**Background**

A satellite operator's test and training centre needs a full-size, working camera section of a film-return mapping satellite, on a wheeled trolley. It stays on the ground. Engineers rehearse picture runs and film recovery with it, partly in a vacuum chamber, and visitors see it. Each order is for one customer; two are built a year. It is a premium product. The maker is a sheet-metal and precision machining shop. Its lathe takes bars up to 500 mm long, and large panels do not fit its tumbler.

**Goals**

- One ground camera: 304.8 mm, f/6, frame 229 x 457 mm. Two star cameras: 254 mm, f/2, axes at least 75 degrees apart.
- Image points of 0.1 mm or finer; ground exposures of 4 to 12 ms; ground image motion up to 15 mm/s.
- A ground frame at least every 9 s. Film rolls may react on the satellite with at most 0.3 N m.
- At least 800 m of 241.3 mm film and 480 m of 70 mm film, both 0.08 mm thick. Spools carry up to 26 kg and 5 kg.
- Both films end in a capsule that leaves at 0.3 m/s or more when its weight is slung. It carries no live rocket motor and meets no re-entry heat.
- One side shows the cameras through at least 0.5 m².

**Constraints**

- Trolley included: 3.0 x 2.4 m on the floor, 3.0 m high, 1,000 kg.
- The capsule is 838 mm across its base, to fit the recovery cradle.
- Satellite mounts: two side uprights 1,800 mm over their outer faces, two upper lugs 820 mm over theirs. Their bolt pattern is not yet agreed.
- 28 V DC, fused at 10 A. Without power, rolls hold and shutters close.
- Handling shocks of 2 g. No static marks on film in vacuum.
- Film is reloaded without opening the riveted or welded body.

## Design

**What the frame and the film ask for**

A 229 x 457 mm frame at 304.8 mm focal length reaches atan(255.6 / 304.8) = 40 degrees at its corners. With a gap between pictures, each frame uses 489 mm of film. At a steady 60 mm/s that is a frame every 8.2 s.

Image motion of 15 mm/s over 12 ms would smear a point by 0.18 mm. The limit is 0.1 mm, so the film must follow the image.

**Four choices that shape the module**

| Question | Option | Result |
|---|---|---|
| Where does the capsule go? | In line, ahead of the camera | 1,956 + 950 mm forward and 569 mm aft of the bulkhead make 3.48 m: too long |
| | **In a tower over the aft bay** | 2.64 m long, 2.62 m high |
| How does film stop for a picture? | Stop both rolls | A 26 kg roll has 0.45 kg m²; moving 489 mm in 2.8 s takes 0.65 N m: over the limit |
| | **Rolls run on, a shuttle stores film** | Terrain rolls turn steadily |
| How is one exposure picked? | One disc with two balanced openings | At 4 ms, light comes every 24 ms; a capping blade needs at least 40 ms (36 degrees at 150 rpm) |
| | **Two discs geared 3 : 2** | Openings coincide every 72 ms |
| How does film follow the image? | Swing the lens | About 70 kg must move |
| | **Move the platen** | About 8.5 kg moves |

**Holding film still while it flows**

Two metering rollers run without stopping. Between them a shuttle with two rollers works over 160 mm. Each roller turns the film back on itself, so one loop takes 320 mm while the other gives it up. The gate stands still for 320 / 60 = 5.3 s. The shuttle returns in the other 2.8 s at 57 mm/s; its drive reaches 65 mm/s.

The inlet roller has an 81-tooth gear to the outlet's 80, so the film overruns it slightly. A slip hub set to 0.3 N m turns that into 0.3 / 0.01606 = 18.7 N of steady tension. The hub always slips a little, so its lining wears.

**A platen on leaves**

The glass grid plate stands on two 0.2 mm spring-steel leaves with 34 mm free between clamps. At 1.5 mm each way they bend to 3 x 193,000 x 0.2 x 1.5 / 34² = 150 MPa. They have no play and need no grease. Eccentrics at 112.5 rpm give 17.7 mm/s. Four springs press film to the glass with 38 N, and the press rides on the platen.

**What each axis needs and gets**

| Axis | Needs | Has |
|---|---|---|
| Outlet metering | 18.7 N x 16 mm = 0.30 N m | 1.5 x 80/30 x 0.9 = 3.6 N m |
| Shuttle | two runs, 37 N | 216 N |
| Compensation | springs 67 N x 1.5 mm = 0.10 N m | 1.4 N m |
| Press lift | 73 N x 1.5 mm = 0.11 N m | 3.6 N m |
| Terrain supply | less than the gate's 18.7 N x 170 mm = 3.2 N m | 5.4 N m; brake 4 N m |
| Take-up, full | 10 N x 170 mm = 1.7 N m | 3 N m |
| Star metering | 10 N x 16 mm = 0.16 N m | 2.4 N m |
| Thermal door | 0.4 kg at 86 mm = 0.34 N m | 1.5 N m |
| Safety shutter | 0.063 kg at 155 mm + spring 0.05 N m = 0.15 N m | 0.2 N m |

The safety shutter must close without power, and a geared motor would hold it where it stands. So a torque motor turns it directly. The motor's return spring shuts the blade on to a pin, and the blade's weight pulls the same way. A steel blade would ask for 0.29 + 0.05 = 0.34 N m, over the motor's 0.2 N m, so the blade is 0.5 mm aluminium.

Rollers run in 8 x 16 x 5 mm flanged bearings. The take-up spools need much larger ones, because each one's motor lies inside its fixed spindle. That saves width in the capsule.

**Carrying the camera**

Three mounts carry the camera, so a twisting airframe hardly twists the lens. Phenolic pads, 9.8 mm thick, keep the lens oven's heat in. The front mount takes an estimated 97 kg. At 2 g that is 1,900 N in the middle of an 80 x 120 x 4 mm channel, 1,144 mm long: 543 N m over a section modulus of 25,800 mm³ gives 21 MPa. Hangers on the side skins take its ends.

**Pieces and how they are made**

Two modules a year pay for no press dies or casting moulds.

| Family | Material | Process and what it asks |
|---|---|---|
| Skins, deck, tower | 5052-H32, 2 mm | Laser, fold, rivet; holes near bends drilled afterwards |
| Bulkhead, tower and front camera beams, side fittings | 6061-T6 channel | Sawn, drilled in a jig |
| Lens cells, star barrels | 6061-T6 | Turned in two chuckings; 1 mm of silicone round the glass |
| Lens head, camera deck, shutter housing | 6061-T6 | Milled; dowel holes reamed through aligned mates |
| Transport plates | 6061-T6, 8 mm | Laser blank, bearing holes bored in one set-up |
| Rollers | 6061-T6, metering 7075-T6 | Turned from bar |
| Gears | 303 pinions, 7075-T6 wheels | Hobbed |
| Heat shield, bucket | 5052-H32 | Spun; the nose has a small flat for the tailstock |
| Blankets | PET film | Formed over a creased tool |
| Trolley | S235 tube, 140 x 8 mm | Mitred and welded |

The door spindles are 577 mm long, over the lathe's limit. They are sawn bars with a separately turned journal. Large panels have their edges broken on the router or mill.

**Bought in**

Geared motors, brakes, bearings, miniature rails, ground glass, film cutter, separation bolts, gas spheres and castors are bought.

**Power, signals and gas**

A 1.5 mm² bus links seven servo boards and a control board. Leads run along the floor, up to the camera and through a lanyard-released plug to the capsule. Firing leads have a socket of their own. Opening the stop loop cuts the drives: two brakes set, three pawls spring out, and the capping blade, star leaves and safety shutter spring shut. Two one-litre spheres of nitrogen at 200 bar feed the film hood through a regulator and a 12 mm tube.

**Building it and getting back in**

1. Weld the trolley; bolt on bulkhead and floor; fit the aft bay with the terrain cassette.
2. Rivet the side skins and lower in the camera.
3. Fit baffle and chutes, then the deck with the star cassette, then the tower with the capsule.
4. Draw the films through with leaders. Close hood, capsule and nose.
5. Raise the electronics through the floor hatch. Fit window, blankets and boom.

The hood's port side comes out through the window. New film is spliced to the old tail and wound back on to its supply; the capsule's shield comes off by four screws.

**Check against the brief**

- Lenses and frame: sizes met as drawn, 304.8 mm at f/6, 254 mm at f/2 and a 460 x 231 mm opening for the frame; image points, estimated at up to 0.05 mm, to be tested.
- Star axes: met, 90 degrees apart.
- Exposure: disc speed met, since 4 ms needs 1,250 rpm and the gearing allows 7,300; the capping blade's 40 ms leaves out its run-up to speed, so to be tested.
- Image motion: met, 17.7 mm/s.
- Frame rate: met, 8.2 s.
- Roll reaction: star film stops and starts, about 0.1 N m with a half-second ramp; to be tested. Missed when power fails or the stop loop opens, as a brake then stops its roll with up to 4 N m. Before release, a capacitor must be added that in both cases carries the film drives, their boards and the brakes until the rolls have ramped to rest within 0.3 N m. The full terrain roll alone takes at least 0.45 x 0.35 / 0.3 = 0.53 s. Still to be worked out are the capacitor's size, from the drives' measured current, and a timed switch that feeds only these loads and then lets the brakes set. The model has neither.
- Film length: met, 908 m and 543 m wound solid.
- Spool loads: 26 and 5 kg are within the drives above; to be tested full.
- Capsule: 838 mm met; its rocket motor is an inert dummy. Four springs store 9.2 J, which gives an estimated 141 kg 0.36 m/s; to be tested.
- Viewing side: met, 0.65 m².
- Size: met, 2,636 x 2,093 x 2,615 mm with castors swung outward and the baffle included.
- Mass: estimated at 850 kg, to be weighed. Evenly shared, each 300 kg castor carries 213 kg at rest, but 425 kg in a 2 g shock: missed. On an uneven floor two diagonally opposite castors may carry nearly all of it, about 425 kg each at rest and 850 kg in the shock. Castors rated for that must replace these before release.
- Satellite mounts: 1,800 and 820 mm met; bolt pattern open, for the buyer to settle before the fittings are drilled.
- Supply: 28 V and a 10 A fuse met; peak current to be tested.
- Loss of power: brakes, pawls and return springs are fitted, the safety shutter's among them; to be tested.
- 2 g: castors missed, as above; front beam met, 21 MPa against a yield of about 240 MPa; the whole load path to be worked out before release and tested.
- Static marks: to be tested in the chamber; the star film has no gas line of its own, and needs one added if it marks.
- Vacuum: geared motors, the safety shutter's motor and small bearings are specified for it. The torque motors of the capping blade and star leaves, pawl solenoids, brakes, slip hub and the boards' cooling are not, and must be settled with their makers before release.
- Reloading: splicing needs no rivet drilled; winding a full roll back is to be tested.

Weak spots: the airframe is riveted round the camera, so removing the camera means drilling rivets. The port star camera looks through acrylic and has no baffle; its image points stay open until tested through the window, which needs an optical glass insert if they exceed 0.1 mm. Every circuit is single. Film is sold in 1,006 m and 610 m lengths, which overfill the 340 and 280 mm rolls at this thickness and must be cut.

design.py (build123d, millimetres) builds the pieces and their assembly, and ends with product, the parts list, where each made piece names the folder of its shop programs. Its other words: bodies: what moves as one, the first standing still; joins: how the copies of a body hold; joints: a tree, each at 0 in the pose drawn; stops: copies that meet at the end of a range; loops: pins that close a linkage; couples: gears, screws, belts and cables; followers: pushed along until they touch; springs: their two ends; cables: drawn only; order: each copy with the way it comes from, and how far; show: about six seconds of the product at work; bends: pressed aside as the other moves; yearly: how many are made in a year; spec: the ratings, loads, sizes and flows of such a product; drives: what moves each axis; tools: tool points with their payload; tolerances: datums, sizes and fits that matter, by piece. Part 1 of 7:

FILE: design.py
"""Mapping camera module of a film-return satellite, on its ground trolley.

+x is aft, -y is port, x = 0 is the aft face of the bulkhead. Airframe panels are drawn in these station
coordinates; the pieces of each unit are drawn about that unit's own datum.
"""
import math
import random
from contextlib import contextmanager

from build123d import *
from build123d.topology import SkipClean


# ---------------------------------------------------------------- workshop standards
SHEET, PLATE, STAINLESS, STEEL = "aluminium 5052-H32", "aluminium 6061-T6", "stainless steel 304", "mild steel S235"
SHAFTING, GEAR_STEEL, FILM_BASE = "stainless steel 303", "steel C45", "PET"
BLACK, BRIGHT, GOLD, WHITE, YELLOW = "black anodised", "aluminium", "gold", "white paint", "#f2c018 paint"
CLEAR = {3: 3.4, 4: 4.5, 5: 5.5, 6: 6.6, 8: 9, 10: 11}  # clearance holes
PITCH = {3: 0.5, 4: 0.7, 5: 0.8, 6: 1, 8: 1.25, 10: 1.5}  # ISO coarse threads
HEAD = {3: 5.5, 4: 7, 5: 8.5, 6: 10, 8: 13, 10: 16}  # ISO 4762 heads
RIVET_HOLE, CLINCH_HOLE = 4.1, 5.4
LEAD_IN = 0.5
X, Y, Z = Vector(1, 0, 0), Vector(0, 1, 0), Vector(0, 0, 1)
HOME = Location()
SIDES = (-1, 1)  # port, starboard
UP = (Align.CENTER, Align.CENTER, Align.MIN)
DOWN = (Align.CENTER, Align.CENTER, Align.MAX)
PIECES = {}


def made(name, material, finish, **words):
    """Enters a piece that the shop makes in the parts list."""
    PIECES[name] = {"folder": name.lower().replace(" ", "_"), "material": material, "finish": finish, **words}
    return lambda function: function


def bought(name, sold_as, material, finish, grams=None, **words):
    """Enters a piece that is sold as a unit in the parts list."""
    PIECES[name] = {"bought": sold_as, "material": material, "finish": finish, **({"grams": grams} if grams else {}), **words}
    return lambda function: function


def thread(d, start, end, male=False, pitch=None):
    return {"male": male, "d": d, "pitch": pitch or PITCH[d], "from": list(start), "to": list(end)}


# ---------------------------------------------------------------- places and patterns
def sin(angle):
    return math.sin(math.radians(angle))


def cos(angle):
    return math.cos(math.radians(angle))


def tan(angle):
    return math.tan(math.radians(angle))


def polar(radius, angle, centre=(0, 0)):
    return (centre[0] + radius * cos(angle), centre[1] + radius * sin(angle))


def spot(point, normal=Z, x=None):
    """A place at the point, with its z along the normal: a fastener's seat, or where a piece stands."""
    normal = Vector(normal).normalized()
    if x is None:
        x = X - normal * normal.X if abs(normal.X) < 0.9 else Y - normal * normal.Y
    return Plane(Vector(point), x_dir=Vector(x), z_dir=normal).location


def spots(points, z, normal=Z):
    return [spot((x, y, z), normal) for x, y in points]


def row(first, last, count, normal):
    first, last = Vector(first), Vector(last)
    return [spot(first + (last - first) * k / (count - 1), normal) for k in range(count)]


def ring(circle, count, z, normal=Z, start=0):
    return spots([polar(circle / 2, start + 360 * k / count) for k in range(count)], z, normal)


def grid(x, y, centre=(0, 0)):
    return [(centre[0] + i * x, centre[1] + j * y) for i in SIDES for j in SIDES]


def within(frame, places):
    return [frame * place for place in places]


def seen_from(frame, places):
    return within(frame.inverse(), places)


def both(pattern):
    return pattern(-1) + pattern(1)


def axis_of(place):
    return Plane(place).z_dir


def point_in(frame, point):
    return (frame * Pos(Vector(point))).position


def way_in(frame, way):
    return point_in(frame, way) - frame.position


def crossing(a, radius_a, b, radius_b, side=1):
    """Where a wheel stands that is so far from two others."""
    span, slope = math.dist(a, b), math.degrees(math.atan2(b[1] - a[1], b[0] - a[0]))
    return polar(radius_a, slope + side * math.degrees(math.acos((span**2 + radius_a**2 - radius_b**2) / (2 * span * radius_a))), a)


# ---------------------------------------------------------------- features, used inside a BuildPart
def holes(places, d, depth=12):
    with Locations(*places):
        Cylinder(d / 2, depth, align=DOWN, mode=Mode.SUBTRACT)


def drilled(places, d, depth):
    """Blind holes that end in the drill's point."""
    holes(places, d, depth)
    with Locations(*[place * Pos(Z=-depth) for place in places]):
        Cone(0, d / 2, d / 2 / tan(59), align=DOWN, mode=Mode.SUBTRACT)


def through(places, d, reach=12):
    with Locations(*places):
        Cylinder(d / 2, 2 * reach, mode=Mode.SUBTRACT)


def tapped(places, d, length):
    """Threads for screws of this length under the head, with the tap's lead and the drill's run-out."""
    depth = length + 2 * PITCH[d]
    holes(places, d, depth)
    holes(places, round(d - PITCH[d] + 0.01, 1), depth + 3 * PITCH[d])


def counterbored(places, d, depth=12):
    """Clearance holes under the seats, and room for the heads above them."""
    holes(places, CLEAR[d], depth)
    with Locations(*places):
        Cylinder((HEAD[d] + 1) / 2, 2 * d + 4, align=UP, mode=Mode.SUBTRACT)


def reamed(places, d, length):
    """Holes for dowels of this length, which are driven in flush."""
    holes(places, d, length + 2)


def outline(points, radius=0, cove=0):
    """Radius rounds all corners; cove only the hollow ones, where a cutter leaves its own."""
    points = [Vector(p) for p in points]
    turns = [(b - a).cross(c - b).Z for a, b, c in zip(points[-1:] + points, points, points[1:] + points[:1])]
    hollow = [p for p, turn in zip(points, turns) if turn * sum(a.cross(b).Z for a, b in zip(points[-1:] + points, points)) < 0]
    with BuildSketch() as sketch:
        with BuildLine():
            Polyline(*points, close=True)
        make_face()
        if radius or cove:
            fillet([v for v in sketch.vertices() if radius or Vector(v) in hollow], radius or cove)
    face = sketch.sketch.face()
    return face if face.normal_at().Z > 0 else -face


def slab(points, thickness, plane=Plane.XY, radius=0, mode=Mode.ADD, cove=0):
    extrude(plane * outline(points, radius, cove), amount=thickness, dir=plane.z_dir, mode=mode)


def oblong(x0, x1, y0, y1):
    return [(x0, y0), (x1, y0), (x1, y1), (x0, y1)]


def symmetric(half):
    """An outline from its half on the +y side."""
    return list(half) + [(x, -y) for x, y in reversed(half) if y]


def turned(*profile):
    """Revolves (diameter, z) corners about z; a third number chamfers that corner."""
    corners = [Vector(p[0] / 2, p[1]) for p in profile]
    points = []
    for k, corner in enumerate(corners):
        size = profile[k][2] if len(profile[k]) > 2 else 0
        near = (corners[k - 1], corners[(k + 1) % len(corners)])
        points += [corner + (other - corner).normalized() * size for other in near] if size else [corner]
    revolve(Plane.XZ * outline(points), Axis.Z)


def inset(points, by):
    """The polygon moved inward: by one distance, or by one for each edge."""
    points = [Vector(p) for p in points]
    count = len(points)
    by = by if isinstance(by, list) else [by] * count
    normal = sum((points[k - 1].cross(points[k]) for k in range(count)), Vector()).normalized()
    inward = [normal.cross(points[(k + 1) % count] - points[k]).normalized() for k in range(count)]
    moved = []
    for k, point in enumerate(points):
        a, b = inward[k - 1], inward[k]
        c = a.dot(b)
        moved.append(point + (a * (by[k - 1] - c * by[k]) + b * (by[k] - c * by[k - 1])) / (1 - c * c))
    return moved


def lip(a, b, way, width, ends=(0, 0)):
    """A flange along the edge a-b, which stops short of its ends."""
    a, b = Vector(a), Vector(b)
    along = (b - a).normalized()
    way = (Vector(way) - along * along.dot(Vector(way))).normalized() * width
    a, b = a + along * ends[0], b - along * ends[1]
    return [a, b, b + way, a + way]


def folded(thickness, outside, base, *flaps):
    """Sheet metal on its mould lines. The base faces `outside`, with the metal behind it; each flap's first edge
    lies on an edge of an earlier face. Inside radii are one thickness, and one and a half from 3 mm."""
    radius = thickness if thickness < 3 else 1.5 * thickness
    faces = [[Vector(p) for p in face] for face in (base, *flaps)]
    normal = (faces[0][1] - faces[0][0]).cross(faces[0][2] - faces[0][1]).normalized()
    normals, setbacks, bends = [normal if normal.dot(Vector(outside)) > 0 else -normal], [[0] * len(f) for f in faces], []
    for k, flap in enumerate(faces[1:], 1):
        along = (flap[1] - flap[0]).normalized()
        off = lambda p: (p - flap[0]) - along * along.dot(p - flap[0])
        i, edge = next((i, e) for i, f in enumerate(faces[:k]) for e in range(len(f)) if off(f[e]).length + off(f[(e + 1) % len(f)]).length < 1e-4)
        ahead, onward = -off(faces[i][edge - 1]).normalized(), off(flap[2]).normalized()
        angle, hinge = ahead.get_angle(onward), ahead.cross(onward).normalized()
        normals.append(normals[i].rotate(Axis((0, 0, 0), hinge), angle))
        centre = -(radius + thickness) if onward.dot(normals[i]) < 0 else radius
        setbacks[i][edge] = setbacks[k][0] = abs(centre) * tan(angle / 2)
        bends.append((i, edge, k, along, hinge, angle, centre))
    faces = [inset(face, by) for face, by in zip(faces, setbacks)]
    with BuildPart() as sheet:
        for face, normal in zip(faces, normals):
            extrude(Face(Wire.make_polygon(face)), amount=thickness, dir=-normal)
        for i, edge, k, along, hinge, angle, centre in bends:
            start = faces[i][edge]
            spans = [sorted(along.dot(p - start) for p in pair) for pair in ((start, faces[i][(edge + 1) % len(faces[i])]), faces[k][:2])]
            a, b = start + along * max(s[0] for s in spans), start + along * min(s[1] for s in spans)
            back = normals[i] * thickness
            revolve(Face(Wire.make_polygon([a, b, b - back, a - back])), Axis(a + normals[i] * centre, hinge), angle)
    return sheet.part


def spun(mandrel, thickness, course=1000):
    """A shell that lies outside its mandrel's line, which is drawn in the xz plane. A large one is laid out in courses."""
    with BuildSketch(Plane.XZ) as section:
        with BuildLine():
            add(mandrel)
            offset(amount=thickness, side=Side.RIGHT, kind=Kind.INTERSECTION)
        make_face()
    edges = [edge.trim(k / n, (k + 1) / n) for edge in section.sketch.edges() for n in [math.ceil(edge.length / course)] for k in range(n)]
    with BuildPart() as shell:
        revolve(Face(Wire(edges)), axis=Axis.Z, clean=False)
    return shell.part


# ---------------------------------------------------------------- fasteners
def make_screw(d, length):
    with BuildPart() as screw:
        turned((0, -length), (d, -length, 0.12 * d), (d, 0), (HEAD[d], 0), (HEAD[d], d, 0.1 * d), (0, d))
        with BuildSketch(Plane.XY.offset(d)):
            RegularPolygon({3: 2.5, 4: 3, 5: 4, 6: 5, 8: 6, 10: 8}[d] / 2, 6, major_radius=False)
        extrude(amount=-0.55 * d, mode=Mode.SUBTRACT)
    return screw.part


def make_set_screw(d, length):
    with BuildPart() as screw:
        turned((0, -length), (d, -length, 0.12 * d), (d, 0), (0, 0))
        with BuildSketch():
            RegularPolygon(d / 4, 6, major_radius=False)
        extrude(amount=-0.45 * d, mode=Mode.SUBTRACT)
    return screw.part


def make_nut(d):
    across, height = {3: (5.5, 2.4), 4: (7, 3.2), 5: (8, 4.7), 6: (10, 5.2), 8: (13, 6.8), 10: (16, 8.4)}[d]
    with BuildPart() as nut:
        with BuildSketch():
            RegularPolygon(across / 2, 6, major_radius=False)
            Circle(d / 2, mode=Mode.SUBTRACT)
        extrude(amount=height)
    return nut.part


def make_dowel(d, length):
    with BuildPart() as pin:
        turned((0, 0), (d, 0, 0.1 * d), (d, length, 0.1 * d), (0, length))
    return pin.part


def make_rivet(grip):
    with BuildPart() as rivet:
        with BuildSketch(Plane.XZ):
            with BuildLine():
                Polyline((3.5, -grip), (2, -grip), (2, 0), (3.5, 0))
                RadiusArc((3.5, 0), (0, 2.4), -3.76)
                Line((0, 2.4), (0, -grip - 2.4))
                RadiusArc((0, -grip - 2.4), (3.5, -grip), -3.76)
            make_face()
        revolve(axis=Axis.Z)
    return rivet.part


PIECES["Clinch nut"] = {"bought": "CLINCH M4"}


def make_clinch_nut():
    with BuildPart() as nut:
        turned((4, -0.9), (CLINCH_HOLE, -0.9), (CLINCH_HOLE, 0), (7.9, 0), (7.9, 2), (4, 2))
    return nut.part


# ================================================================ HOUSING
SKIN, FRAME = 2, 4  # gauges of skins and of frames
FLANGE, LINE = 28, 16  # width of a rivet flange, and its rivet line from the heel
WALL, WEB, TOWER, RIDGE, HIP = 583, 440, 450, 190, 890  # half widths
FLOOR_Z, SHELF_Z, DECK_Z, FIN_Z, EAVES_Z, ROOF_Z = 475, 900, 1560, 2012, 2482, 2592
NOSE_X, CHIN_X, BROW_X, WEB_X, FLARE_X, TOWER_X = -1946, -1872, -1720, -770, -470, -505
CHIN_Z, BROW_Z, HIP_LOW_Z, HIP_HIGH_Z, FLARE_Z = 540, 1142, 612, 1195, 1355
TOWER_LEAN = 5
INNER, AFT = WALL - SKIN, -SKIN
WINDOW = [(-1341, 535), (-530, 599), (-610, 1205), (-801, 1156), (-850, 1277), (-852, 1396), (-1459, 1386), (-1429, 925)]
WINDOW_LAP, PANE = 24, 4
FITTING_DEEP, FITTING_LEG, FITTING_Z, FITTING_LONG = 55, 50, 618, 572
BEAM_SIZE, BEAM_HEIGHTS, BEAM_HALF, TOP_BEAM_Z, TOP_BEAM_HALF = 50, (658, 1150), 847, 2440, 350
HORN_Y, HORN_Z, HORN_LONG = 410, 2488, 262  # the two upper interface fittings
MOUNT_Z, MOUNT_BEAM_WIDE, MOUNT_BEAM_DEEP = 1033, 80, 50  # the beams that carry the camera
FRONT_BEAM_X, AFT_BEAM_X = -1585, -752
FRONT_BEAM_DEEP, HANGER_Z, HANGER_LONG, HANGER_LEG = 120, 620, 880, 50
BRACKET_T, BRACKET_WEB, BRACKET_WIDE = 12, 6, 48
LENS_X, WAIST_Z = -1230, 820
FOCAL = 304.8
CAPSULE_TILT, CAPSULE_LONG, CAPSULE_R, CAPSULE_NOSE_R = 5, 950, 419, 400
CAPSULE_TIP = (-1316, 0, 2065)
CAPSULE = spot(CAPSULE_TIP, (cos(CAPSULE_TILT), 0, sin(CAPSULE_TILT)), (sin(CAPSULE_TILT), 0, -cos(CAPSULE_TILT)))  # z runs aft, x down
STAR_RETURN_Y = -210
CLIMB_X = -250
RIB_STATIONS = (-296, 0, 296)
FOOT_X, FOOT_Y = -1632, 545
BOOM_Y, BOOM_REST_Z = -615, 1126
SOCKET_SEATS = [spot((0, y, 780), X) for y in (250, 310)]


def tower_x(z):
    return TOWER_X + (z - DECK_Z) * tan(TOWER_LEAN)


def wall_plane(y):
    """Sketches on it read (x, z), and grow toward port."""
    return Plane((0, y, 0), x_dir=X, z_dir=-Y)


def station_plane(x):
    """Sketches on it read (y, z), and grow aft."""
    return Plane((x, 0, 0), x_dir=Y, z_dir=X)


def edge_row(face, edge, count, normal, ends=40, line=LINE):
    """Rivets along one edge of a face."""
    points = inset(face, [line if k == edge else 0 for k in range(len(face))])
    a, b = points[edge], points[(edge + 1) % len(face)]
    step = (b - a).normalized() * ends
    return row(a + step, b - step, count, normal)


def side_outline(side):
    points = [(CHIN_X, FLOOR_Z), (AFT, FLOOR_Z), (AFT, DECK_Z), (BROW_X, DECK_Z), (NOSE_X, BROW_Z), (NOSE_X, CHIN_Z)]
    return [Vector(x, side * WALL, z) for x, z in points]


def floor_side_rivets(side):
    return row((CHIN_X + 70, side * WALL, FLOOR_Z + LINE), (FLARE_X - 60, side * WALL, FLOOR_Z + LINE), 8, Y * side) + row((-340, side * WALL, FLOOR_Z + LINE), (-60, side * WALL, FLOOR_Z + LINE), 2, Y * side)


def deck_side_rivets(side):
    return row((BROW_X + 70, side * WALL, DECK_Z - LINE), (FLARE_X, side * WALL, DECK_Z - LINE), 7, Y * side) + row((-220, side * WALL, DECK_Z - LINE), (-60, side * WALL, DECK_Z - LINE), 2, Y * side)


def nose_side_rivets(side):
    return edge_row(side_outline(side), 4, 4, Y * side, 75)


def brow_side_rivets(side):
    return edge_row(side_outline(side), 3, 3, Y * side, 85)


def window_seats(side):
    corners = inset(WINDOW, -WINDOW_LAP / 2)
    points = [corners[k] for k in (0, 1, 2, 5, 6, 7)] + [(corners[k] + corners[k + 1]) / 2 for k in (0, 1, 5)]
    return [spot((p.X, side * WALL, p.Y), Y * side) for p in points]


def beam_rivets(x, y):
    return lambda side: [spot((x + dx, side * y, MOUNT_Z - z), Y * side) for dx in (-2, 22) for z in (22, 40)]


def fin_rivets(side):
    return row((-1440, side * (WALL - LINE), DECK_Z - SKIN), (-80, side * (WALL - LINE), DECK_Z - SKIN), 7, -Z)


def fin_aft_rivets(side):
    return row((0, side * (WALL - LINE), DECK_Z + 70), (0, side * (WALL - LINE), FIN_Z - 90), 3, X)


def web_foot_rivets(side):
    return row((WEB_X + 60, side * (TOWER + LINE), FLOOR_Z), (-70, side * (TOWER + LINE), FLOOR_Z), 4, -Z)


def web_head_rivets(side):
    return row((WEB_X + 60, side * (TOWER + LINE), DECK_Z), (TOWER_X - 60, side * (TOWER + LINE), DECK_Z), 2, Z)


def tower_foot_rivets(side):
    return row((TOWER_X + 60, side * (TOWER + LINE), DECK_Z + SKIN), (-70, side * (TOWER + LINE), DECK_Z + SKIN), 4, Z)


def web_aft_rivets(side):
    return [spot((0, side * (WEB + LINE), z), X) for z in (570, 790, 1020, 1260, 1470)]


def shelf_rivets(side):
    return row((-660, side * WEB, SHELF_Z - LINE), (-90, side * WEB, SHELF_Z - LINE), 4, Y * side)


def tower_aft_rivets(side):
    return row((0, side * (TOWER - LINE), DECK_Z + 70), (0, side * (TOWER - LINE), HORN_Z - HORN_LONG - 40), 4, X)


def flare_corners(side):
    """Foot, low hip, high hip, crease and peak of the flare, on its outer face."""
    y = side * (WALL + SKIN)
    return [Vector(p) for p in ((FLARE_X, y, FLOOR_Z), (AFT, side * HIP, HIP_LOW_Z), (AFT, side * HIP, HIP_HIGH_Z), (FLARE_X, y, FLARE_Z), (AFT, y, FIN_Z))]


def flare_rivets(side):
    return row((FLARE_X - LINE, side * (WALL + SKIN), FLOOR_Z + 190), (FLARE_X - LINE, side * (WALL + SKIN), FLARE_Z - 60), 8, Y * side)


def flare_normals(side):
    """Of the hip and of the shoulder."""
    foot, low, high, crease, peak = flare_corners(side)
    return [normal.normalized() * -side for normal in ((low - foot).cross(high - foot), (high - crease).cross(peak - crease))]


def gusset_rivets(side):
    return edge_row(flare_corners(side)[:4], 0, 3, flare_normals(side)[0], 130, LINE + 2)


def hip_way(side):
    """Forward along the hip, on the level."""
    foot, low, _, _, _ = flare_corners(side)
    return Vector(foot.X - low.X, foot.Y - low.Y).normalized()


def hip_rivets(side):
    line = Vector(AFT, side * HIP, FITTING_Z) + hip_way(side) * (FLANGE + 2)
    return row(line + Z * 40, line + Z * (FITTING_LONG - 40), 10, flare_normals(side)[0])


def cleat_place(side):
    """The heel of the angle that ties the shoulder to the bulkhead: z runs aft, y inboard."""
    _, _, hip, _, peak = flare_corners(side)
    normal = flare_normals(side)[1]
    inboard = Vector(0, -normal.Y, -normal.Z)
    return spot((hip + peak) / 2 + inboard * SKIN / inboard.length**2, X, inboard.cross(X))


def flare_aft_rivets(side):
    return within(cleat_place(side), row((-310, LINE, SKIN), (310, LINE, SKIN), 4, Z))


def cleat_leg():
    """The way of its leg along the shoulder, and the shoulder's normal."""
    lean = math.degrees(math.asin(-flare_normals(1)[1].X))
    return Vector(0, sin(lean), -cos(lean)), Vector(0, -cos(lean), -sin(lean))


def cleat_rivets(side):
    way, normal = cleat_leg()
    line = way * (LINE + 6) + normal * SKIN
    return within(cleat_place(side), row(line - X * 210, line + X * 210, 3, normal))


def roof_slope(side):
    points = ((EAVES_Z, TOWER, AFT), (EAVES_Z, TOWER, None), (ROOF_Z, RIDGE, None), (ROOF_Z, RIDGE, AFT))
    return [Vector(x or tower_x(z) + 0.5, side * y, z) for z, y, x in points]


def roof_normal(side):
    return Vector(0, side * (ROOF_Z - EAVES_Z), TOWER - RIDGE).normalized()


def roof_rivets(side):
    return edge_row([p + roof_normal(side) * SKIN for p in roof_slope(side)], 0, 3, roof_normal(side), 70)


TOWER_FACE = Plane((TOWER_X, 0, DECK_Z), x_dir=-Y, z_dir=(-cos(TOWER_LEAN), 0, sin(TOWER_LEAN)))


def tower_face_rivets(side):
    return within(TOWER_FACE.location, spots([(-side * (TOWER - LINE), up) for up in (60, 220, 380, 780, 860)], SKIN))


def capsule_frame_rivets(side):
    return within(CAPSULE, row((-240, side * TOWER, CAPSULE_LONG + 26), (360, side * TOWER, CAPSULE_LONG + 26), 5, Y * side))


STUD_ROWS = (1, 2, 18, 19)


def strap_seats(rows):
    return [spot((x, -HIP - 10, FITTING_Z + 26 + 26 * k), -Y) for x in (15, 40) for k in rows]


def strap_rivets():
    return strap_seats([k for k in range(21) if k not in STUD_ROWS])


def fitting_rivets(side):
    return row((FRAME, side * (HIP - 22), FITTING_Z + 40), (FRAME, side * (HIP - 22), FITTING_Z + FITTING_LONG - 40), 12, X)


def splice_rivets(side):
    return [spot((FRAME, side * (BEAM_HALF - 22), z), X) for z in BEAM_HEIGHTS]


def stand_bolts(side):
    return [spot((FITTING_DEEP + UPRIGHT_T, side * (HIP - 18), FITTING_Z + z), X) for z in (100, FITTING_LONG - 100)]


def horn_rivets(side):
    return row((AFT - FRAME, side * (HORN_Y - 22), HORN_Z - 30), (AFT - FRAME, side * (HORN_Y - 22), HORN_Z - HORN_LONG + 30), 5, -X)


def tower_cleat_rivets(side):
    return row((-36, side * TOWER, HORN_Z - 36), (-36, side * TOWER, HORN_Z - HORN_LONG + 36), 5, Y * side)


def cross_beam_rivets(side):
    return [spot((AFT, side * y, z), -X) for z in BEAM_HEIGHTS for y in (40, 300, 720)] + [spot((AFT, side * y, TOP_BEAM_Z), -X) for y in (40, 300)]


def transom_rivets(side):
    return [spot((0, side * y, z), X) for z in (FLOOR_Z + LINE, DECK_Z - LINE) for y in (50, 280, 530)]


def ridge_rivets(side):
    return [spot((0, side * y, ROOF_Z + SKIN - LINE), X) for y in (40, 140)]


def foot_bolts(side):
    return [spot((FOOT_X + dx, side * FOOT_Y, FLOOR_Z + SKIN + FRAME + BRACKET_T), Z) for dx in (-14, 14)]


def bracket_rivets(side):
    return [spot((FOOT_X + dx, side * WALL, z), Y * side) for dx in (-12, 12) for z in (548, 566, 584)]


def hanger_rivets(side):
    return [seat for dx in (-22, 22) for seat in row((FRONT_BEAM_X + dx, side * WALL, HANGER_Z + 40), (FRONT_BEAM_X + dx, side * WALL, HANGER_Z + HANGER_LONG - 40), 6, Y * side)]


def hanger_bolts(side):
    return [spot((FRONT_BEAM_X + way * (MOUNT_BEAM_WIDE / 2 + FRAME), side * (INNER - 29), MOUNT_Z - z), X * way) for way in SIDES for z in (30, FRONT_BEAM_DEEP - 30)]


BROW_LONG = math.dist((NOSE_X, BROW_Z), (BROW_X, DECK_Z + SKIN))
BROW_SLOPE = Vector(BROW_X - NOSE_X, 0, DECK_Z + SKIN - BROW_Z) / BROW_LONG
BROW_NORMAL = BROW_SLOPE.cross(Y)
BROW_PLACE = spot((NOSE_X, 0, BROW_Z), BROW_NORMAL, -Y)
LAP_RIVETS = within(BROW_PLACE, row((-500, LINE, 0), (500, LINE, 0), 6, Z))
BROW_RIVETS = row((BROW_X + LINE + 4, -500, DECK_Z + SKIN), (BROW_X + LINE + 4, 500, DECK_Z + SKIN), 6, Z)
RIB_RIVETS = [spot((NOSE_X, y, z), -X) for y in RIB_STATIONS for z in (600, 840, 1080)]
SILL_RIVETS = row((FOOT_X, -440, FLOOR_Z), (FOOT_X, 440, FLOOR_Z), 5, -Z)
BOOM_REST_SCREWS = [spot((NOSE_X + SKIN, y, BOOM_REST_Z), X) for y in (-556, -530)]
BOOM_FOOT_SCREWS = [spot((x, -556, FLOOR_Z + SKIN), Z) for x in (-1786, -1736)]
CAPSULE_FRAME_T = 8
RELEASE_BOLTS = spots(grid(200, 330), CAPSULE_LONG + CAPSULE_FRAME_T)
PUSHERS = spots(grid(90, 370), CAPSULE_LONG + CAPSULE_FRAME_T)  # the springs that push the freed capsule away
CUP_BORE, CUP_DEEP, CUP_FLANGE = 26, 42, 4
CUP_SCREWS = spots([(x, 0) for x in (-22, 22)], CUP_FLANGE)
SHIELD_SCREWS = ring(808, 4, CAPSULE_LONG, Z, 45)
STAY_RIVETS = row((CLIMB_X + 88, -240, DECK_Z + SKIN), (CLIMB_X + 88, 116, DECK_Z + SKIN), 4, Z)


def sheet_rivets(*patterns, reach=8):
    through([seat for pattern in patterns for seat in pattern], RIVET_HOLE, reach)


@made("Floor", SHEET, BLACK)
def make_floor():
    a, b, c, d = [(x, y, FLOOR_Z) for x, y in oblong(CHIN_X + 4, AFT, -INNER, INNER)]
    with BuildPart() as floor:
        add(folded(SKIN, -Z, [a, b, c, d], lip(a, b, Z, FLANGE, (36, 6)), lip(b, c, Z, FLANGE, (6, 6)), lip(c, d, Z, FLANGE, (6, 36))))
        slab(oblong(LENS_X - PORT_LONG / 2, LENS_X + PORT_LONG / 2, -PORT_WIDE / 2, PORT_WIDE / 2), SKIN, Plane.XY.offset(FLOOR_Z), 4, Mode.SUBTRACT)
        sheet_rivets(both(floor_side_rivets), both(web_foot_rivets), both(transom_rivets), SILL_RIVETS, DOOR_FRAME_RIVETS, THROAT_RIVETS)
        slab(HATCH_WAY, SKIN, Plane(ELECTRONICS), 6, Mode.SUBTRACT)
        through(within(ELECTRONICS, HATCH_SCREWS), CLINCH_HOLE)
        through(both(foot_bolts), CLEAR[8], 30)
        through(BOOM_FOOT_SCREWS, CLEAR[6])
    return floor.part


@made("Floor sill", PLATE, BLACK)
def make_floor_sill():  # carries the front feet
    with BuildPart() as sill:
        channel(60, 40, FRAME, Plane((FOOT_X, 570, FLOOR_Z + SKIN), x_dir=X, z_dir=-Y), 1140)
        sheet_rivets(SILL_RIVETS)
        through(both(foot_bolts), CLEAR[8], 30)
    return sill.part


@made("Sill bracket", PLATE, BLACK)
def make_sill_bracket():  # takes the side skin's load down to the foot; drawn to port
    low = FLOOR_Z + SKIN + FRAME
    section = [(528, low), (574, low), (574, 507), (INNER, 507), (INNER, 600), (INNER - BRACKET_WEB, 600), (INNER - BRACKET_WEB, 538), (558, 512), (558, low + BRACKET_T), (528, low + BRACKET_T)]
    with BuildPart() as bracket:
        slab([(-y, z) for y, z in section], BRACKET_WIDE, station_plane(FOOT_X - BRACKET_WIDE / 2), cove=5.5)
        holes(foot_bolts(-1), CLEAR[8], BRACKET_T)
        sheet_rivets(bracket_rivets(-1), reach=10)
    return bracket.part


def channel(back, leg, wall, plane, length):
    """A stock channel: its back lies along the plane's x, its legs along y."""
    half = back / 2
    slab([(-half, 0), (half, 0), (half, leg), (half - wall, leg), (half - wall, wall), (wall - half, wall), (wall - half, leg), (-half, leg)], length, plane)


def side_skin(side):
    plane = wall_plane(-INNER if side < 0 else WALL)
    with BuildPart() as skin:
        slab([(p.X, p.Z) for p in side_outline(side)], SKIN, plane)
        slab(WINDOW, SKIN, plane, 8, Mode.SUBTRACT)
        through([spot((-230, side * WALL, z), Y) for z in (780, 1130)], 240)  # lightening holes behind the flare
        sheet_rivets(*[pattern(side) for pattern in (floor_side_rivets, deck_side_rivets, nose_side_rivets, brow_side_rivets, flare_rivets, bracket_rivets, hanger_rivets)])
        through(window_seats(side), CLINCH_HOLE if side < 0 else RIVET_HOLE)
    return skin.part


@made("Port skin", SHEET, BLACK)
def make_port_skin():
    return side_skin(-1)


@made("Starboard skin", SHEET, BLACK)
def make_starboard_skin():
    return side_skin(1)


@made("Window", "acrylic", "clear")
def make_window():  # the way in to the cameras; its screws lie under the blankets' hems
    with BuildPart() as pane:
        slab(inset(WINDOW, -WINDOW_LAP), PANE, wall_plane(-WALL), 10)
        through(window_seats(-1), 5.2)
    return pane.part


def breadth(x, z):
    return Vector(x, -INNER, z), Vector(x, INNER, z)


@made("Nose panel", SHEET, BLACK)
def make_nose_panel():
    chin, low, high = Vector(CHIN_X - NOSE_X, 0, FLOOR_Z - CHIN_Z), breadth(NOSE_X, CHIN_Z), breadth(NOSE_X, BROW_Z - SKIN / BROW_SLOPE.X)
    with BuildPart() as nose:
        add(folded(SKIN, -X, [*low, *high[::-1]], lip(*high, BROW_SLOPE, FLANGE + 6, (8, 8)), lip(*low, chin, chin.length, (8, 8)), *[lip(low[k], high[k], X, FLANGE, (24, 20)) for k in (0, 1)]))
        sheet_rivets(both(nose_side_rivets), LAP_RIVETS, RIB_RIVETS)
        through(BOOM_REST_SCREWS, CLEAR[5])
    return nose.part


@made("Brow panel", SHEET, BLACK)
def make_brow_panel():
    low, high = [Vector(y, 0) for y in (-INNER, INNER)], [Vector(y, BROW_LONG) for y in (-INNER, INNER)]
    with BuildPart() as brow:
        add(folded(SKIN, Z, [*low, *high[::-1]], lip(*high, (0, BROW_SLOPE.X, BROW_NORMAL.X), FLANGE + 4, (8, 8)), *[lip(low[k], high[k], -Z, FLANGE, (40, 44)) for k in (0, 1)]))
        sheet_rivets(seen_from(BROW_PLACE, both(brow_side_rivets) + LAP_RIVETS + BROW_RIVETS))
    return brow.part


@made("Nose rib", PLATE, BLACK)
def make_nose_rib():
    with BuildPart() as rib:
        channel(30, 20, SKIN, Plane((NOSE_X + SKIN, 0, CHIN_Z + 20), x_dir=-Y, z_dir=Z), 560)
        sheet_rivets(RIB_RIVETS[3:6])
    return rib.part


@made("Deck", SHEET, BLACK)
def make_deck():
    a, b, c, d = [(x, y, DECK_Z) for x, y in oblong(BROW_X + 4, AFT, -INNER, INNER)]
    with BuildPart() as deck:
        add(folded(SKIN, Z, [a, b, c, d], lip(a, b, -Z, FLANGE, (40, 6)), lip(b, c, -Z, FLANGE, (6, 6)), lip(c, d, -Z, FLANGE, (6, 40))))
        slab(oblong(CLIMB_X - 150, CLIMB_X + 70, STAR_RETURN_Y - 60, 200), SKIN, Plane.XY.offset(DECK_Z - SKIN), 20, Mode.SUBTRACT)  # way for the chutes and the harness
        sheet_rivets(both(deck_side_rivets), both(fin_rivets), both(web_head_rivets), both(tower_foot_rivets), both(transom_rivets), BROW_RIVETS, STAY_RIVETS, bearer_rivets("Deck"))
        through(STAR_CASSETTE_SCREWS, CLEAR[6])
        through(CHUTE_HANGER_SCREWS, CLEAR[4])
    return deck.part


def fin(side):
    tip = BROW_X + 200
    rise = (FIN_Z - DECK_Z) / (AFT - BROW_X)
    a, b, c, d = [(x, side * WALL, z) for x, z in ((tip, DECK_Z), (AFT, DECK_Z), (AFT, FIN_Z), (tip, DECK_Z + 200 * rise))]
    with BuildPart() as panel:
        add(folded(SKIN, Y * side, [a, b, c, d], lip(a, b, -Y * side, FLANGE, (0, 6)), lip(b, c, -Y * side, FLANGE, (6, 44)), lip(c, d, -Y * side, FLANGE, (8, 0))))
        sheet_rivets(fin_rivets(side), fin_aft_rivets(side))
    return panel.part


def web(side):
    a, b, c, d = [(x, side * (WEB - SKIN), z) for x, z in oblong(WEB_X - 20, AFT, FLOOR_Z + SKIN, DECK_Z - SKIN)]
    out = Y * side
    with BuildPart() as panel:
        add(folded(SKIN, -out, [a, b, c, d], lip(a, b, out, 42, (8, 8)), lip(b, c, out, FLANGE + 2, (32, 32)), lip(c, d, out, 42, (8, 8)), lip(d, a, out, 16, (8, 8))))
        for x, z, size in ((-699, 963, 40), (-646, 800, 70), (-330, 700, 220), (-330, 1230, 320)):
            through([spot((x, side * WEB, z), out)], size)
        sheet_rivets(web_foot_rivets(side), web_head_rivets(side), tower_foot_rivets(side), web_aft_rivets(side), shelf_rivets(side), beam_rivets(AFT_BEAM_X - 10, WEB)(side))
    return panel.part


def flare_place(side):
    return spot(flare_corners(side)[0], flare_normals(side)[0], Z)


def flare(side):
    """Drawn flat on its hip face."""
    foot, low, high, crease, peak = flare_corners(side)
    near = lambda a, b: a + (b - a) * 0.012  # the free edges stand just clear of the side skin
    short = lambda a, b: b + (a - b).normalized() * SKIN  # and of the bulkhead
    faces = [foot, short(foot, low), short(crease, high), crease], [near(crease, high), short(crease, high), short(crease, near(peak, high))], lip(crease, foot, -X, FLANGE, (30, 150))
    with BuildPart() as panel:
        add(folded(SKIN, Z, *[[point_in(flare_place(side).inverse(), p) for p in face] for face in faces]))
        sheet_rivets(seen_from(flare_place(side), flare_rivets(side) + gusset_rivets(side) + cleat_rivets(side) + hip_rivets(side)))
    return panel.part


def flare_gusset(side):
    """Closes the flare underneath."""
    foot, low, high, _, _ = flare_corners(side)
    heel = Vector(AFT, foot.Y, FLOOR_Z)
    lean = flare_normals(side)[0].get_angle((low - foot).cross(heel - foot))
    a, b, c = inset([foot, low, heel], [SKIN / sin(lean), SKIN, SKIN])
    with BuildPart() as gusset:
        add(folded(SKIN, -Z, [a, b, c], lip(a, b, high - low, FLANGE + 4, (70, 30))))
        sheet_rivets(gusset_rivets(side))
    return gusset.part


def tower_side(side):
    a, b, c, d = [(x, side * TOWER, z) for x, z in ((TOWER_X, DECK_Z + SKIN), (AFT, DECK_Z + SKIN), (AFT, EAVES_Z), (tower_x(EAVES_Z), EAVES_Z))]
    a = (tower_x(DECK_Z + SKIN), *a[1:])
    inward, slope = -Y * side, roof_slope(side)
    with BuildPart() as panel:
        add(folded(SKIN, Y * side, [a, b, c, d], lip(a, b, -inward, FLANGE, (6, 6)), lip(b, c, inward, FLANGE, (6, 280)), lip(c, d, slope[3] - slope[0], FLANGE, (8, 8)), lip(d, a, inward, FLANGE, (12, 6))))
        sheet_rivets(tower_foot_rivets(side), tower_aft_rivets(side), roof_rivets(side), tower_face_rivets(side), tower_cleat_rivets(side), capsule_frame_rivets(side))
    return panel.part


def upper_fitting(side):
    a, b, c, d = [(x, side * HORN_Y, z) for x, z in ((0, HORN_Z), (0, HORN_Z - HORN_LONG), (26, HORN_Z - HORN_LONG), (FITTING_DEEP + 3, HORN_Z))]
    with BuildPart() as fitting:
        add(folded(FRAME, Y * side, [a, b, c, d], lip(a, b, -Y * side, 36)))
        sheet_rivets(horn_rivets(side), reach=12)
        through([spot((34, side * HORN_Y, HORN_Z - z), Y) for z in (24, 56)], CLEAR[6])  # for the satellite's lugs
    return fitting.part


@made("Port fin", SHEET, GOLD)
def make_port_fin():
    return fin(-1)


@made("Starboard fin", SHEET, GOLD)
def make_starboard_fin():
    return fin(1)


@made("Port web", SHEET, BLACK)
def make_port_web():
    return web(-1)


@made("Starboard web", SHEET, BLACK)
def make_starboard_web():
    return web(1)


@made("Port flare", SHEET, GOLD)
def make_port_flare():
    return flare(-1)


@made("Starboard flare", SHEET, GOLD)
def make_starboard_flare():
    return flare(1)


@made("Port flare gusset", SHEET, GOLD)
def make_port_flare_gusset():
    return flare_gusset(-1)


@made("Starboard flare gusset", SHEET, GOLD)
def make_starboard_flare_gusset():
    return flare_gusset(1)


@made("Flare cleat", SHEET, GOLD)
def make_flare_cleat():
    a, b, c, d = oblong(-350, 350, 0, FLANGE)
    with BuildPart() as cleat:
        add(folded(SKIN, Z, [a, b, c, d], lip(a, b, cleat_leg()[0], FLANGE + 6)))
        sheet_rivets(seen_from(cleat_place(1), flare_aft_rivets(1) + cleat_rivets(1)))
    return cleat.part


@made("Hip cleat", SHEET, GOLD)
def make_hip_cleat():  # ties a side fitting to the flare and to both bulkhead beams; drawn to port
    heel = SKIN / -flare_normals(-1)[0].Y - HIP
    a, b, c, d = [(AFT, y, z) for y, z in oblong(heel, 42 - BEAM_HALF, FITTING_Z + 24, FITTING_Z + FITTING_LONG - 24)]
    with BuildPart() as cleat:
        add(folded(SKIN, X, [a, b, c, d], lip(d, a, hip_way(-1), 44)))
        sheet_rivets(fitting_rivets(-1), splice_rivets(-1), reach=10)
        sheet_rivets(hip_rivets(-1))
    return cleat.part


@made("Tower cleat", SHEET, GOLD)
def make_tower_cleat():  # ties an upper fitting to the tower's side; drawn to port
    a, b, c, d = [(AFT, y, z) for y, z in oblong(SKIN - TOWER, 36 - HORN_Y, HORN_Z - HORN_LONG + 19, HORN_Z - 19)]
    with BuildPart() as cleat:
        add(folded(FRAME, X, [a, b, c, d], lip(d, a, -X, 48)))
        sheet_rivets(horn_rivets(-1), tower_cleat_rivets(-1))
    return cleat.part


@made("Port tower side", SHEET, GOLD)
def make_port_tower_side():
    return tower_side(-1)


@made("Starboard tower side", SHEET, GOLD)
def make_starboard_tower_side():
    return tower_side(1)


@made("Port upper fitting", SHEET, WHITE)
def make_port_upper_fitting():
    return upper_fitting(-1)


@made("Starboard upper fitting", SHEET, WHITE)
def make_starboard_upper_fitting():
    return upper_fitting(1)


@made("Roof", SHEET, GOLD)
def make_roof():
    slopes = []
    for side in SIDES:
        normal = roof_normal(side)
        crest = Vector(0, side * SKIN * tan(normal.get_angle(Z) / 2), SKIN)
        points = roof_slope(side)
        slopes.append([points[3] + crest, points[2] + crest, points[1] + normal * SKIN, points[0] + normal * SKIN])
    top = [slopes[0][0], slopes[0][1], slopes[1][1], slopes[1][0]]
    with BuildPart() as roof:
        add(folded(SKIN, Z, top, *slopes, lip(top[3], top[0], -Z, FLANGE, (16, 16))))
        sheet_rivets(both(roof_rivets), both(ridge_rivets))
    return roof.part


@made("Tower face", SHEET, GOLD)
def make_tower_face():
    up = lambda z: (z - DECK_Z) / cos(TOWER_LEAN)
    axis = Axis(CAPSULE.position, axis_of(CAPSULE)).intersect(TOWER_FACE)
    with BuildPart() as face:
        slab([(y, z) for z, y in symmetric([(2, TOWER + 8), (up(EAVES_Z) + 8, TOWER + 8), (up(ROOF_Z) + 10, RIDGE)])], SKIN, TOWER_FACE)
        through([spot(Vector(axis), TOWER_FACE.z_dir)], 2 * CAPSULE_R + 18)
        sheet_rivets(both(tower_face_rivets))
    return face.part


@made("Capsule frame", SHEET, BLACK)
def make_capsule_frame():
    half = TOWER - SKIN
    points = [(x, y, CAPSULE_LONG) for x, y in symmetric([(-405, 200), (-300, half), (420, half)])]
    with BuildPart() as frame:
        add(folded(CAPSULE_FRAME_T, -Z, points, lip(points[1], points[2], Z, 56, (20, 0)), lip(points[3], points[4], Z, 56, (0, 20))))
        with BuildSketch(Plane.XY.offset(CAPSULE_LONG)):
            Circle(335)
            with Locations((215, -60)):
                RectangleRounded(120, 450, 20)
        extrude(amount=CAPSULE_FRAME_T, mode=Mode.SUBTRACT)
        through(seen_from(CAPSULE, both(capsule_frame_rivets)), RIVET_HOLE)
        through(RELEASE_BOLTS, CLEAR[8])
        through(SHIELD_SCREWS, 12)  # room for their heads
        through(PUSHERS, CUP_BORE)
        through([place * seat for place in PUSHERS for seat in CUP_SCREWS], 4, 16)
    return frame.part


@made("Bulkhead half", SHEET, GOLD)
def make_bulkhead_half():  # drawn to starboard; the port half is the same panel turned over
    edge = [(0.2, FLOOR_Z), (WALL, FLOOR_Z), (HIP, HIP_LOW_Z), (HIP, HIP_HIGH_Z), (WALL + SKIN, FIN_Z), (TOWER, 2390), (TOWER, EAVES_Z), (RIDGE, ROOF_Z), (0.2, ROOF_Z)]
    with BuildPart() as half:
        slab(edge, SKIN, station_plane(AFT))
        for y, z, size in ((210, 1350, 240), (210, 1800, 280), (210, 2190, 280), (690, 900, 180)):  # access holes
            through([spot((0, y, z), X)], size)
        sheet_rivets(*[pattern(1) for pattern in (transom_rivets, web_aft_rivets, fin_aft_rivets, tower_aft_rivets, flare_aft_rivets, fitting_rivets, splice_rivets, horn_rivets, cross_beam_rivets, ridge_rivets)])
        through(SOCKET_SEATS, 22.4)
    return half.part


def cross_beam(z, half):
    with BuildPart() as beam:
        channel(BEAM_SIZE, BEAM_SIZE, FRAME, Plane((0, -half, z), x_dir=Z, z_dir=Y), 2 * half)
        sheet_rivets([seat for seat in both(cross_beam_rivets) + both(splice_rivets) if abs(seat.position.Z - z) < 1], reach=10)
    return beam.part


@made("Bulkhead beam", PLATE, WHITE)
def make_bulkhead_beam():
    return cross_beam(BEAM_HEIGHTS[0], BEAM_HALF)


@made("Tower beam", PLATE, WHITE)
def make_tower_beam():
    return cross_beam(TOP_BEAM_Z, TOP_BEAM_HALF)


@made("Interface fitting", PLATE, WHITE)
def make_interface_fitting():  # drawn to port
    with BuildPart() as fitting:
        channel(FITTING_DEEP, FITTING_LEG, FRAME, Plane((FITTING_DEEP / 2, -HIP - 8, FITTING_Z)), FITTING_LONG)
        sheet_rivets(strap_rivets(), fitting_rivets(-1))
        through(strap_seats(STUD_ROWS), CLEAR[4])
        holes(stand_bolts(-1), CLEAR[10], UPRIGHT_T + FRAME + 1)
    return fitting.part


@made("Fitting strap", SHEET, WHITE)
def make_fitting_strap():
    with BuildPart() as strap:
        slab(oblong(2, FITTING_DEEP - 2, FITTING_Z, FITTING_Z + FITTING_LONG), SKIN, wall_plane(-HIP - 8), 3)
        sheet_rivets(strap_rivets())
        through(strap_seats(STUD_ROWS), CLEAR[4])
    return strap.part


def tray(thickness, z, x0, x1, half, depth):
    """A top with four flanges turned down."""
    corners = [(x, y, z) for x, y in oblong(x0, x1, -half, half)]
    clear = 3 * thickness
    return folded(thickness, Z, corners, *[lip(corners[k - 1], corners[k], -Z, depth, (clear, clear)) for k in range(4)])


@made("Shelf", SHEET, BLACK)
def make_shelf():
    with BuildPart() as shelf:
        add(tray(SKIN, SHELF_Z, -705, -12, WEB - SKIN, FLANGE))
        sheet_rivets(both(shelf_rivets), bearer_rivets("Shelf"))
        through(SUPPLY_SCREWS, CLEAR[6])
        through(GAS_TRAY_SCREWS, CLEAR[5])
        through(spots(SHELF_WAYS, SHELF_Z), GROMMET_HOLE)
    return shelf.part


@made("Front camera beam", PLATE, BLACK)
def make_front_camera_beam():
    half = INNER - FRAME - 5
    with BuildPart() as beam:
        channel(MOUNT_BEAM_WIDE, FRONT_BEAM_DEEP, FRAME, Plane((FRONT_BEAM_X, -half, MOUNT_Z), x_dir=X, z_dir=Y), 2 * half)
        holes(both(hanger_bolts), CLEAR[6])
        through([spot((FRONT_BEAM_X, 0, MOUNT_Z))], CLEAR[10])
    return beam.part


@made("Beam hanger", PLATE, BLACK)
def make_beam_hanger():  # stiffens the side skin and takes the front beam between its legs; drawn to port
    with BuildPart() as hanger:
        channel(MOUNT_BEAM_WIDE + 2 * FRAME, HANGER_LEG, FRAME, Plane((FRONT_BEAM_X, -INNER, HANGER_Z)), HANGER_LONG)
        sheet_rivets(hanger_rivets(-1))
        holes(hanger_bolts(-1), CLEAR[6])
    return hanger.part


@made("Aft camera beam", SHEET, BLACK)
def make_aft_camera_beam():
    with BuildPart() as beam:
        add(tray(FRAME, MOUNT_Z, AFT_BEAM_X - MOUNT_BEAM_WIDE / 2, AFT_BEAM_X + MOUNT_BEAM_WIDE / 2, WEB - SKIN, MOUNT_BEAM_DEEP))
        sheet_rivets(both(beam_rivets(AFT_BEAM_X - 10, WEB)), POWER_BOX_RIVETS)
        through([spot((AFT_BEAM_X, side * MOUNT_SPREAD, MOUNT_Z)) for side in SIDES], CLEAR[10])
    return beam.part


# ================================================================ BLANKETS
STAND_OFF, FOIL, HEM, RELIEF, TAPE, TAPE_WIDE = 10, 0.4, 14, 6, 0.3, 25
STEEPEST, TAUT = 0.26, 0.18  # slopes of the creases
FOIL_GOLD, AMBER = "gold", "#d98e04 plastic"


def triangles(points):
    """Delaunay's triangles, as indices."""
    points = [complex(p.X, p.Y) for p in points]
    count = len(points)
    points += [-1e5 - 1e5j, 1e5 - 1e5j, 1e5j]

    def circle(corners):
        a, b, c = (points[k] for k in corners)
        w = (c - a) / (b - a)
        centre = a + (b - a) * (w - abs(w) ** 2) / (2j * (w.imag or 1e-12))
        return centre, abs(centre - a)

    found = {(count, count + 1, count + 2): circle((count, count + 1, count + 2))}
    for k in range(count):
        spoilt = [t for t, (centre, radius) in found.items() if abs(points[k] - centre) < radius - 1e-7]
        edges = {(t[i - 1], t[i]) for t in spoilt for i in range(3)}
        for t in spoilt:
            del found[t]
        found.update({(a, b, k): circle((a, b, k)) for a, b in sorted(edges) if (b, a) not in edges})
    return [t for t in found if max(t) < count]


def encloses(polygon, p):
    return sum((a.Y > p.Y) != (b.Y > p.Y) and p.X < a.X + (p.Y - a.Y) * (b.X - a.X) / (b.Y - a.Y) for a, b in zip(polygon, polygon[1:] + polygon[:1])) % 2 == 1


def gap_to(polygon, p):
    return min((p - a - (b - a) * min(max((p - a).dot(b - a) / (b - a).length ** 2, 0), 1)).length for a, b in zip(polygon, polygon[1:] + polygon[:1]))


def crinkles(edge, tacks, size=58, grain=35, depth=STAND_OFF, steepest=STEEPEST):
    """The hem's inner line and the creased facets in it. Creases run along the grain. At each tack one facet dips to the
    skin, for a hook-and-pile pad, and one rises as far, so that the blanket serves on either side of the module."""
    chance = random.Random(len(edge) + size)
    corners = inset(edge, HEM)
    rim = [a + (b - a) * k / n for a, b in zip(corners, corners[1:] + corners[:1]) for n in [math.ceil((b - a).length / (0.9 * size))] for k in range(n)]
    field, reach = [], int(max((p - corners[0]).length for p in corners) / (0.7 * size)) + 1
    for i in range(-reach, reach):
        for j in range(-reach, reach):
            along, across = (i + j % 2 / 2 + chance.uniform(-0.3, 0.3)) * 1.35 * size, (j + chance.uniform(-0.25, 0.25)) * 0.7 * size
            p = corners[0] + Vector(along * cos(grain) - across * sin(grain), along * sin(grain) + across * cos(grain))
            if encloses(corners, p) and gap_to(corners, p) > 0.46 * size:
                field.append(p + Z * min(depth - 4, RELIEF) * (0.45 * (-1) ** j + 0.55 * chance.uniform(-1, 1)))
    points = rim + field
    middle = lambda t: sum((Vector(points[k].X, points[k].Y) for k in t), Vector()) / 3
    facets = [t for t in triangles(points) if encloses(corners, middle(t)) and gap_to(corners, middle(t)) > 1e-3]
    plan, heights, fixed = [(p.X, p.Y) for p in points], [p.Z for p in points], set(range(len(rim)))
    strain = lambda t, height: max(0, *[abs(height - heights[j]) - steepest * math.dist(plan[k], plan[j]) for k in t for j in fixed])
    for tack in tacks:
        for height in (-depth, depth):
            pad = min((t for t in facets if not fixed & set(t)), key=lambda t: (middle(t) - Vector(tack)).length + 100 * strain(t, height))
            fixed |= set(pad)
            for k in pad:
                heights[k] = height
    corners_of = lambda t: [Vector(*plan[k], heights[k]) for k in t]
    for t in facets * 25:  # the film eases where it would stand too steep
        a, b, c = corners_of(t)
        if tan((b - a).cross(c - a).get_angle(Z)) ** 2 > steepest**2:
            for k in set(t) - fixed:
                heights[k] += ((a.Z + b.Z + c.Z) / 3 - heights[k]) / 6
    return rim, [corners_of(t) for t in facets]


def blanket(edge, fields):
    """Crinkled fields, each with its outline, tacks and lay, between flat seams."""
    fields = [crinkles(outline, tacks, **lay) for outline, tacks, lay in fields]
    edge = [Vector(p) for p in edge]
    polygon = lambda points, z: Wire.make_polygon([p + Z * z for p in points])
    faces = [Face(Wire.make_polygon([a, b, b + Z * FOIL, a + Z * FOIL])) for a, b in zip(edge, edge[1:] + edge[:1])]
    for z in (0, FOIL):
        faces += [Face(polygon(edge, z), [polygon(rim, z) for rim, _ in fields]), *[Face(polygon(facet, z)) for _, facets in fields for facet in facets]]
    with BuildPart() as film:
        add(Solid(Shell(faces)), clean=False)
    return film.part


def plain(edge, tacks, **lay):
    """A blanket of one field."""
    return edge, [(edge, tacks, lay)]

def on_bias(turn, edge, fields):
    """A blanket that is formed askew on the roll."""
    askew = lambda points: [Vector(p).rotate(Axis.Z, turn) for p in points]
    return askew(edge), [(askew(outline), askew(tacks), lay) for outline, tacks, lay in fields]


def in_bays(low, high, tacks, **lay):
    bay = lambda k: (oblong((k - 2) * BAY, (k - 1) * BAY, low, high), [((k - 1.5) * BAY, z) for z in tacks], {**lay, "size": lay["size"] + k})
    return oblong(SEAM - 2 * BAY, 2 * BAY - SEAM, low, high), [bay(k) for k in range(4)]


def on_wall(a, b, x):
    return (x, a[1] + (b[1] - a[1]) * (x - a[0]) / (b[0] - a[0]))


def part_way(a, b, share):
    point = Vector(a) + (Vector(b) - Vector(a)) * share
    return (point.X, point.Y)


def aft_of(edge, by):
    """The outline with its second side, which is the aft one, moved in."""
    return [(p.X, p.Y) for p in inset(edge, [by * (k == 1) for k in range(len(edge))])]


def laid_on(face, outward):
    """The place of a blanket over a face, and the face's outline there."""
    plane = Plane(face[0] + outward.normalized() * STAND_OFF, x_dir=face[1] - face[0], z_dir=outward)
    return plane.location, [(p.X, p.Y) for p in map(plane.to_local_coords, face)]


def facing(face, side):
    normal = (face[1] - face[0]).cross(face[2] - face[1])
    return normal if normal.Y * side > 0 else -normal


def opposite(place):
    """The same place on the module's other side."""
    plane = Plane(place)
    return spot(*[(v.X, -v.Y, v.Z) for v in (plane.origin, plane.z_dir, plane.x_dir)])


def turned_over(place):
    """Where a port blanket lies on the starboard side."""
    return opposite(place) * Location((0, 0, FOIL), (180, 0, 0))


SEAM = 1  # gap between two blankets
EDGE_X, EDGE_Z = NOSE_X - STAND_OFF - FOIL, FLOOR_Z - 12
CREST = ((BROW_X - 6, DECK_Z + 12), (AFT, FIN_Z + 12))
BROW_EDGE = ((EDGE_X, BROW_Z + 4), CREST[0])
LONG_SEAM = (on_wall(*BROW_EDGE, -1839), (-160, 1814))
FRONT_SEAM = ((EDGE_X, 938), (-1437, 1052))
CREASE = (FLARE_X - 6, FLARE_Z + 6)
WALL_PLACE = wall_plane(-WALL - STAND_OFF).location
HIP_FACE, SHOULDER_FACE = flare_corners(-1)[:4], [flare_corners(-1)[k] for k in (3, 2, 4)]
HIP_PLACE, HIP_EDGE = laid_on(HIP_FACE, facing(HIP_FACE, -1))
SHOULDER_PLACE, SHOULDER_EDGE = laid_on(SHOULDER_FACE, facing(SHOULDER_FACE, -1))
TOWER_PLACE = wall_plane(-TOWER - STAND_OFF).location
SLOPE_PLACE = spot(Vector(0, -(TOWER + RIDGE) / 2, (EAVES_Z + ROOF_Z) / 2) + roof_normal(-1) * (SKIN + STAND_OFF), roof_normal(-1), X)
SLOPE_HALF = math.dist((TOWER, EAVES_Z), (RIDGE, ROOF_Z)) / 2 + 1
BAY = (WALL + STAND_OFF - 1) / 2  # the nose has four bays between its ribs
TOWER_SEAM_X, DECK_STAND_OFF = -336, 14
SHOULDER_BIAS, TOWER_BIAS = -51, 10
CHEEK_EDGE = [WINDOW[6], on_wall(*LONG_SEAM, WINDOW[6][0]), LONG_SEAM[0], BROW_EDGE[0]]
CHIN_EDGE = [(EDGE_X, CHIN_Z - 12), (CHIN_X - 2, EDGE_Z), (-940, EDGE_Z), (CREASE[0], FLOOR_Z), (CREASE[0], WINDOW[1][1]), WINDOW[1], WINDOW[0], WINDOW[7]]
TOWER_EDGE = [(TOWER_X + 2, DECK_Z + 8), (-4, DECK_Z + 8), (-4, EAVES_Z + 8), (tower_x(EAVES_Z) + 2, EAVES_Z + 8)]
TOWER_SEAM = [(TOWER_SEAM_X, DECK_Z + 8), (TOWER_SEAM_X, EAVES_Z + 8)]
STEP_SEAM = (WINDOW[4], on_wall(CREASE, LONG_SEAM[1], -430))
ABOVE_STEP = [LONG_SEAM[1], on_wall(*LONG_SEAM, WINDOW[6][0]), WINDOW[6], WINDOW[5]]
BELOW_STEP = [WINDOW[3], WINDOW[2], WINDOW[1], (CREASE[0], WINDOW[1][1]), CREASE]
HIP_HEM, SHOULDER_HEM = inset(HIP_EDGE, [-2, 8, -1, 6]), inset(SHOULDER_EDGE, [-1, 8, 14])
HIP_FIELD, SHOULDER_FIELD, TOWER_FIELD = [aft_of(edge, TAPE_WIDE + 1 - HEM) for edge in (HIP_HEM, SHOULDER_HEM, TOWER_EDGE)]  # each leaves a flat for the tape along the bulkhead
HIP_SEAM = (part_way(HIP_FIELD[0], HIP_FIELD[3], 0.7), part_way(HIP_FIELD[1], HIP_FIELD[2], 0.85))
SHOULDER_SEAM = (part_way(SHOULDER_FIELD[0], SHOULDER_FIELD[2], 0.1), part_way(SHOULDER_FIELD[1], SHOULDER_FIELD[2], 0.4))
BLANKETS = {
    "Crest blanket": plain(inset([LONG_SEAM[0], LONG_SEAM[1], on_wall(*CREST, -8), CREST[0]], SEAM / 2), [(-1380, 1540), (-800, 1720)], size=44, grain=15, steepest=TAUT),
    "Middle blanket": (inset([*ABOVE_STEP, WINDOW[4], *BELOW_STEP], SEAM / 2), [([*ABOVE_STEP, *STEP_SEAM], [(-620, 1470), (-450, 1620)], {"size": 50, "grain": 50, "steepest": TAUT}),
                                                                                ([*BELOW_STEP, *STEP_SEAM[::-1]], [], {"size": 42, "grain": 110, "steepest": TAUT})]),
    "Cheek blanket": (inset([*CHIN_EDGE, FRONT_SEAM[1], *CHEEK_EDGE], SEAM / 2), [([*FRONT_SEAM, *CHEEK_EDGE], [(-1720, 1150)], {"size": 50, "grain": 115, "steepest": TAUT}),
                                                                                  ([*CHIN_EDGE, *FRONT_SEAM[::-1]], [(-1730, 730)], {"size": 50, "grain": 140, "steepest": TAUT})]),
    "Hip blanket": (HIP_HEM, [([*HIP_FIELD[:2], *HIP_SEAM[::-1]], [(260, 200), (420, 380)], {"size": 56, "grain": 50}), ([*HIP_SEAM, *HIP_FIELD[2:]], [], {"size": 44, "grain": 140})]),
    "Shoulder blanket": on_bias(SHOULDER_BIAS, SHOULDER_HEM, [([*SHOULDER_FIELD[:2], *SHOULDER_SEAM[::-1]], [], {"size": 46, "grain": 150}),
                                                              ([*SHOULDER_SEAM, SHOULDER_FIELD[2]], [(230, 380)], {"size": 58, "grain": 100})]),
    "Tower blanket": on_bias(TOWER_BIAS, TOWER_EDGE, [([TOWER_SEAM[0], *TOWER_FIELD[1:3], TOWER_SEAM[1]], [(-150, 1800), (-150, 2300)], {"size": 64, "grain": 135}),
                                                      ([TOWER_EDGE[0], *TOWER_SEAM, TOWER_EDGE[3]], [], {"size": 36, "grain": 110})]),
    "Roof blanket": plain(oblong(tower_x(ROOF_Z) + 2, -4, -SLOPE_HALF, SLOPE_HALF), [(-200, 0)], size=60, grain=100),
    "Ridge blanket": plain(oblong(tower_x(ROOF_Z) + 2, -4, -RIDGE, RIDGE), [(-200, 0)], size=72, grain=70),
    "Nose blanket": in_bays(CHIN_Z - 10, BOOM_REST_Z - 10, [720], size=58, grain=70),
    "Brow blanket": in_bays(0, BROW_LONG + 4, [240], size=58, grain=110),
    "Deck blanket": plain(oblong(BROW_X, TOWER_X - 6, SEAM, WALL - FLANGE - 3), [(-1250, 120), (-850, 250)], size=84, grain=25, depth=DECK_STAND_OFF),
}


@made("Crest blanket", FILM_BASE, FOIL_GOLD)
def make_crest_blanket():
    return blanket(*BLANKETS["Crest blanket"])


@made("Middle blanket", FILM_BASE, FOIL_GOLD)
def make_middle_blanket():
    return blanket(*BLANKETS["Middle blanket"])
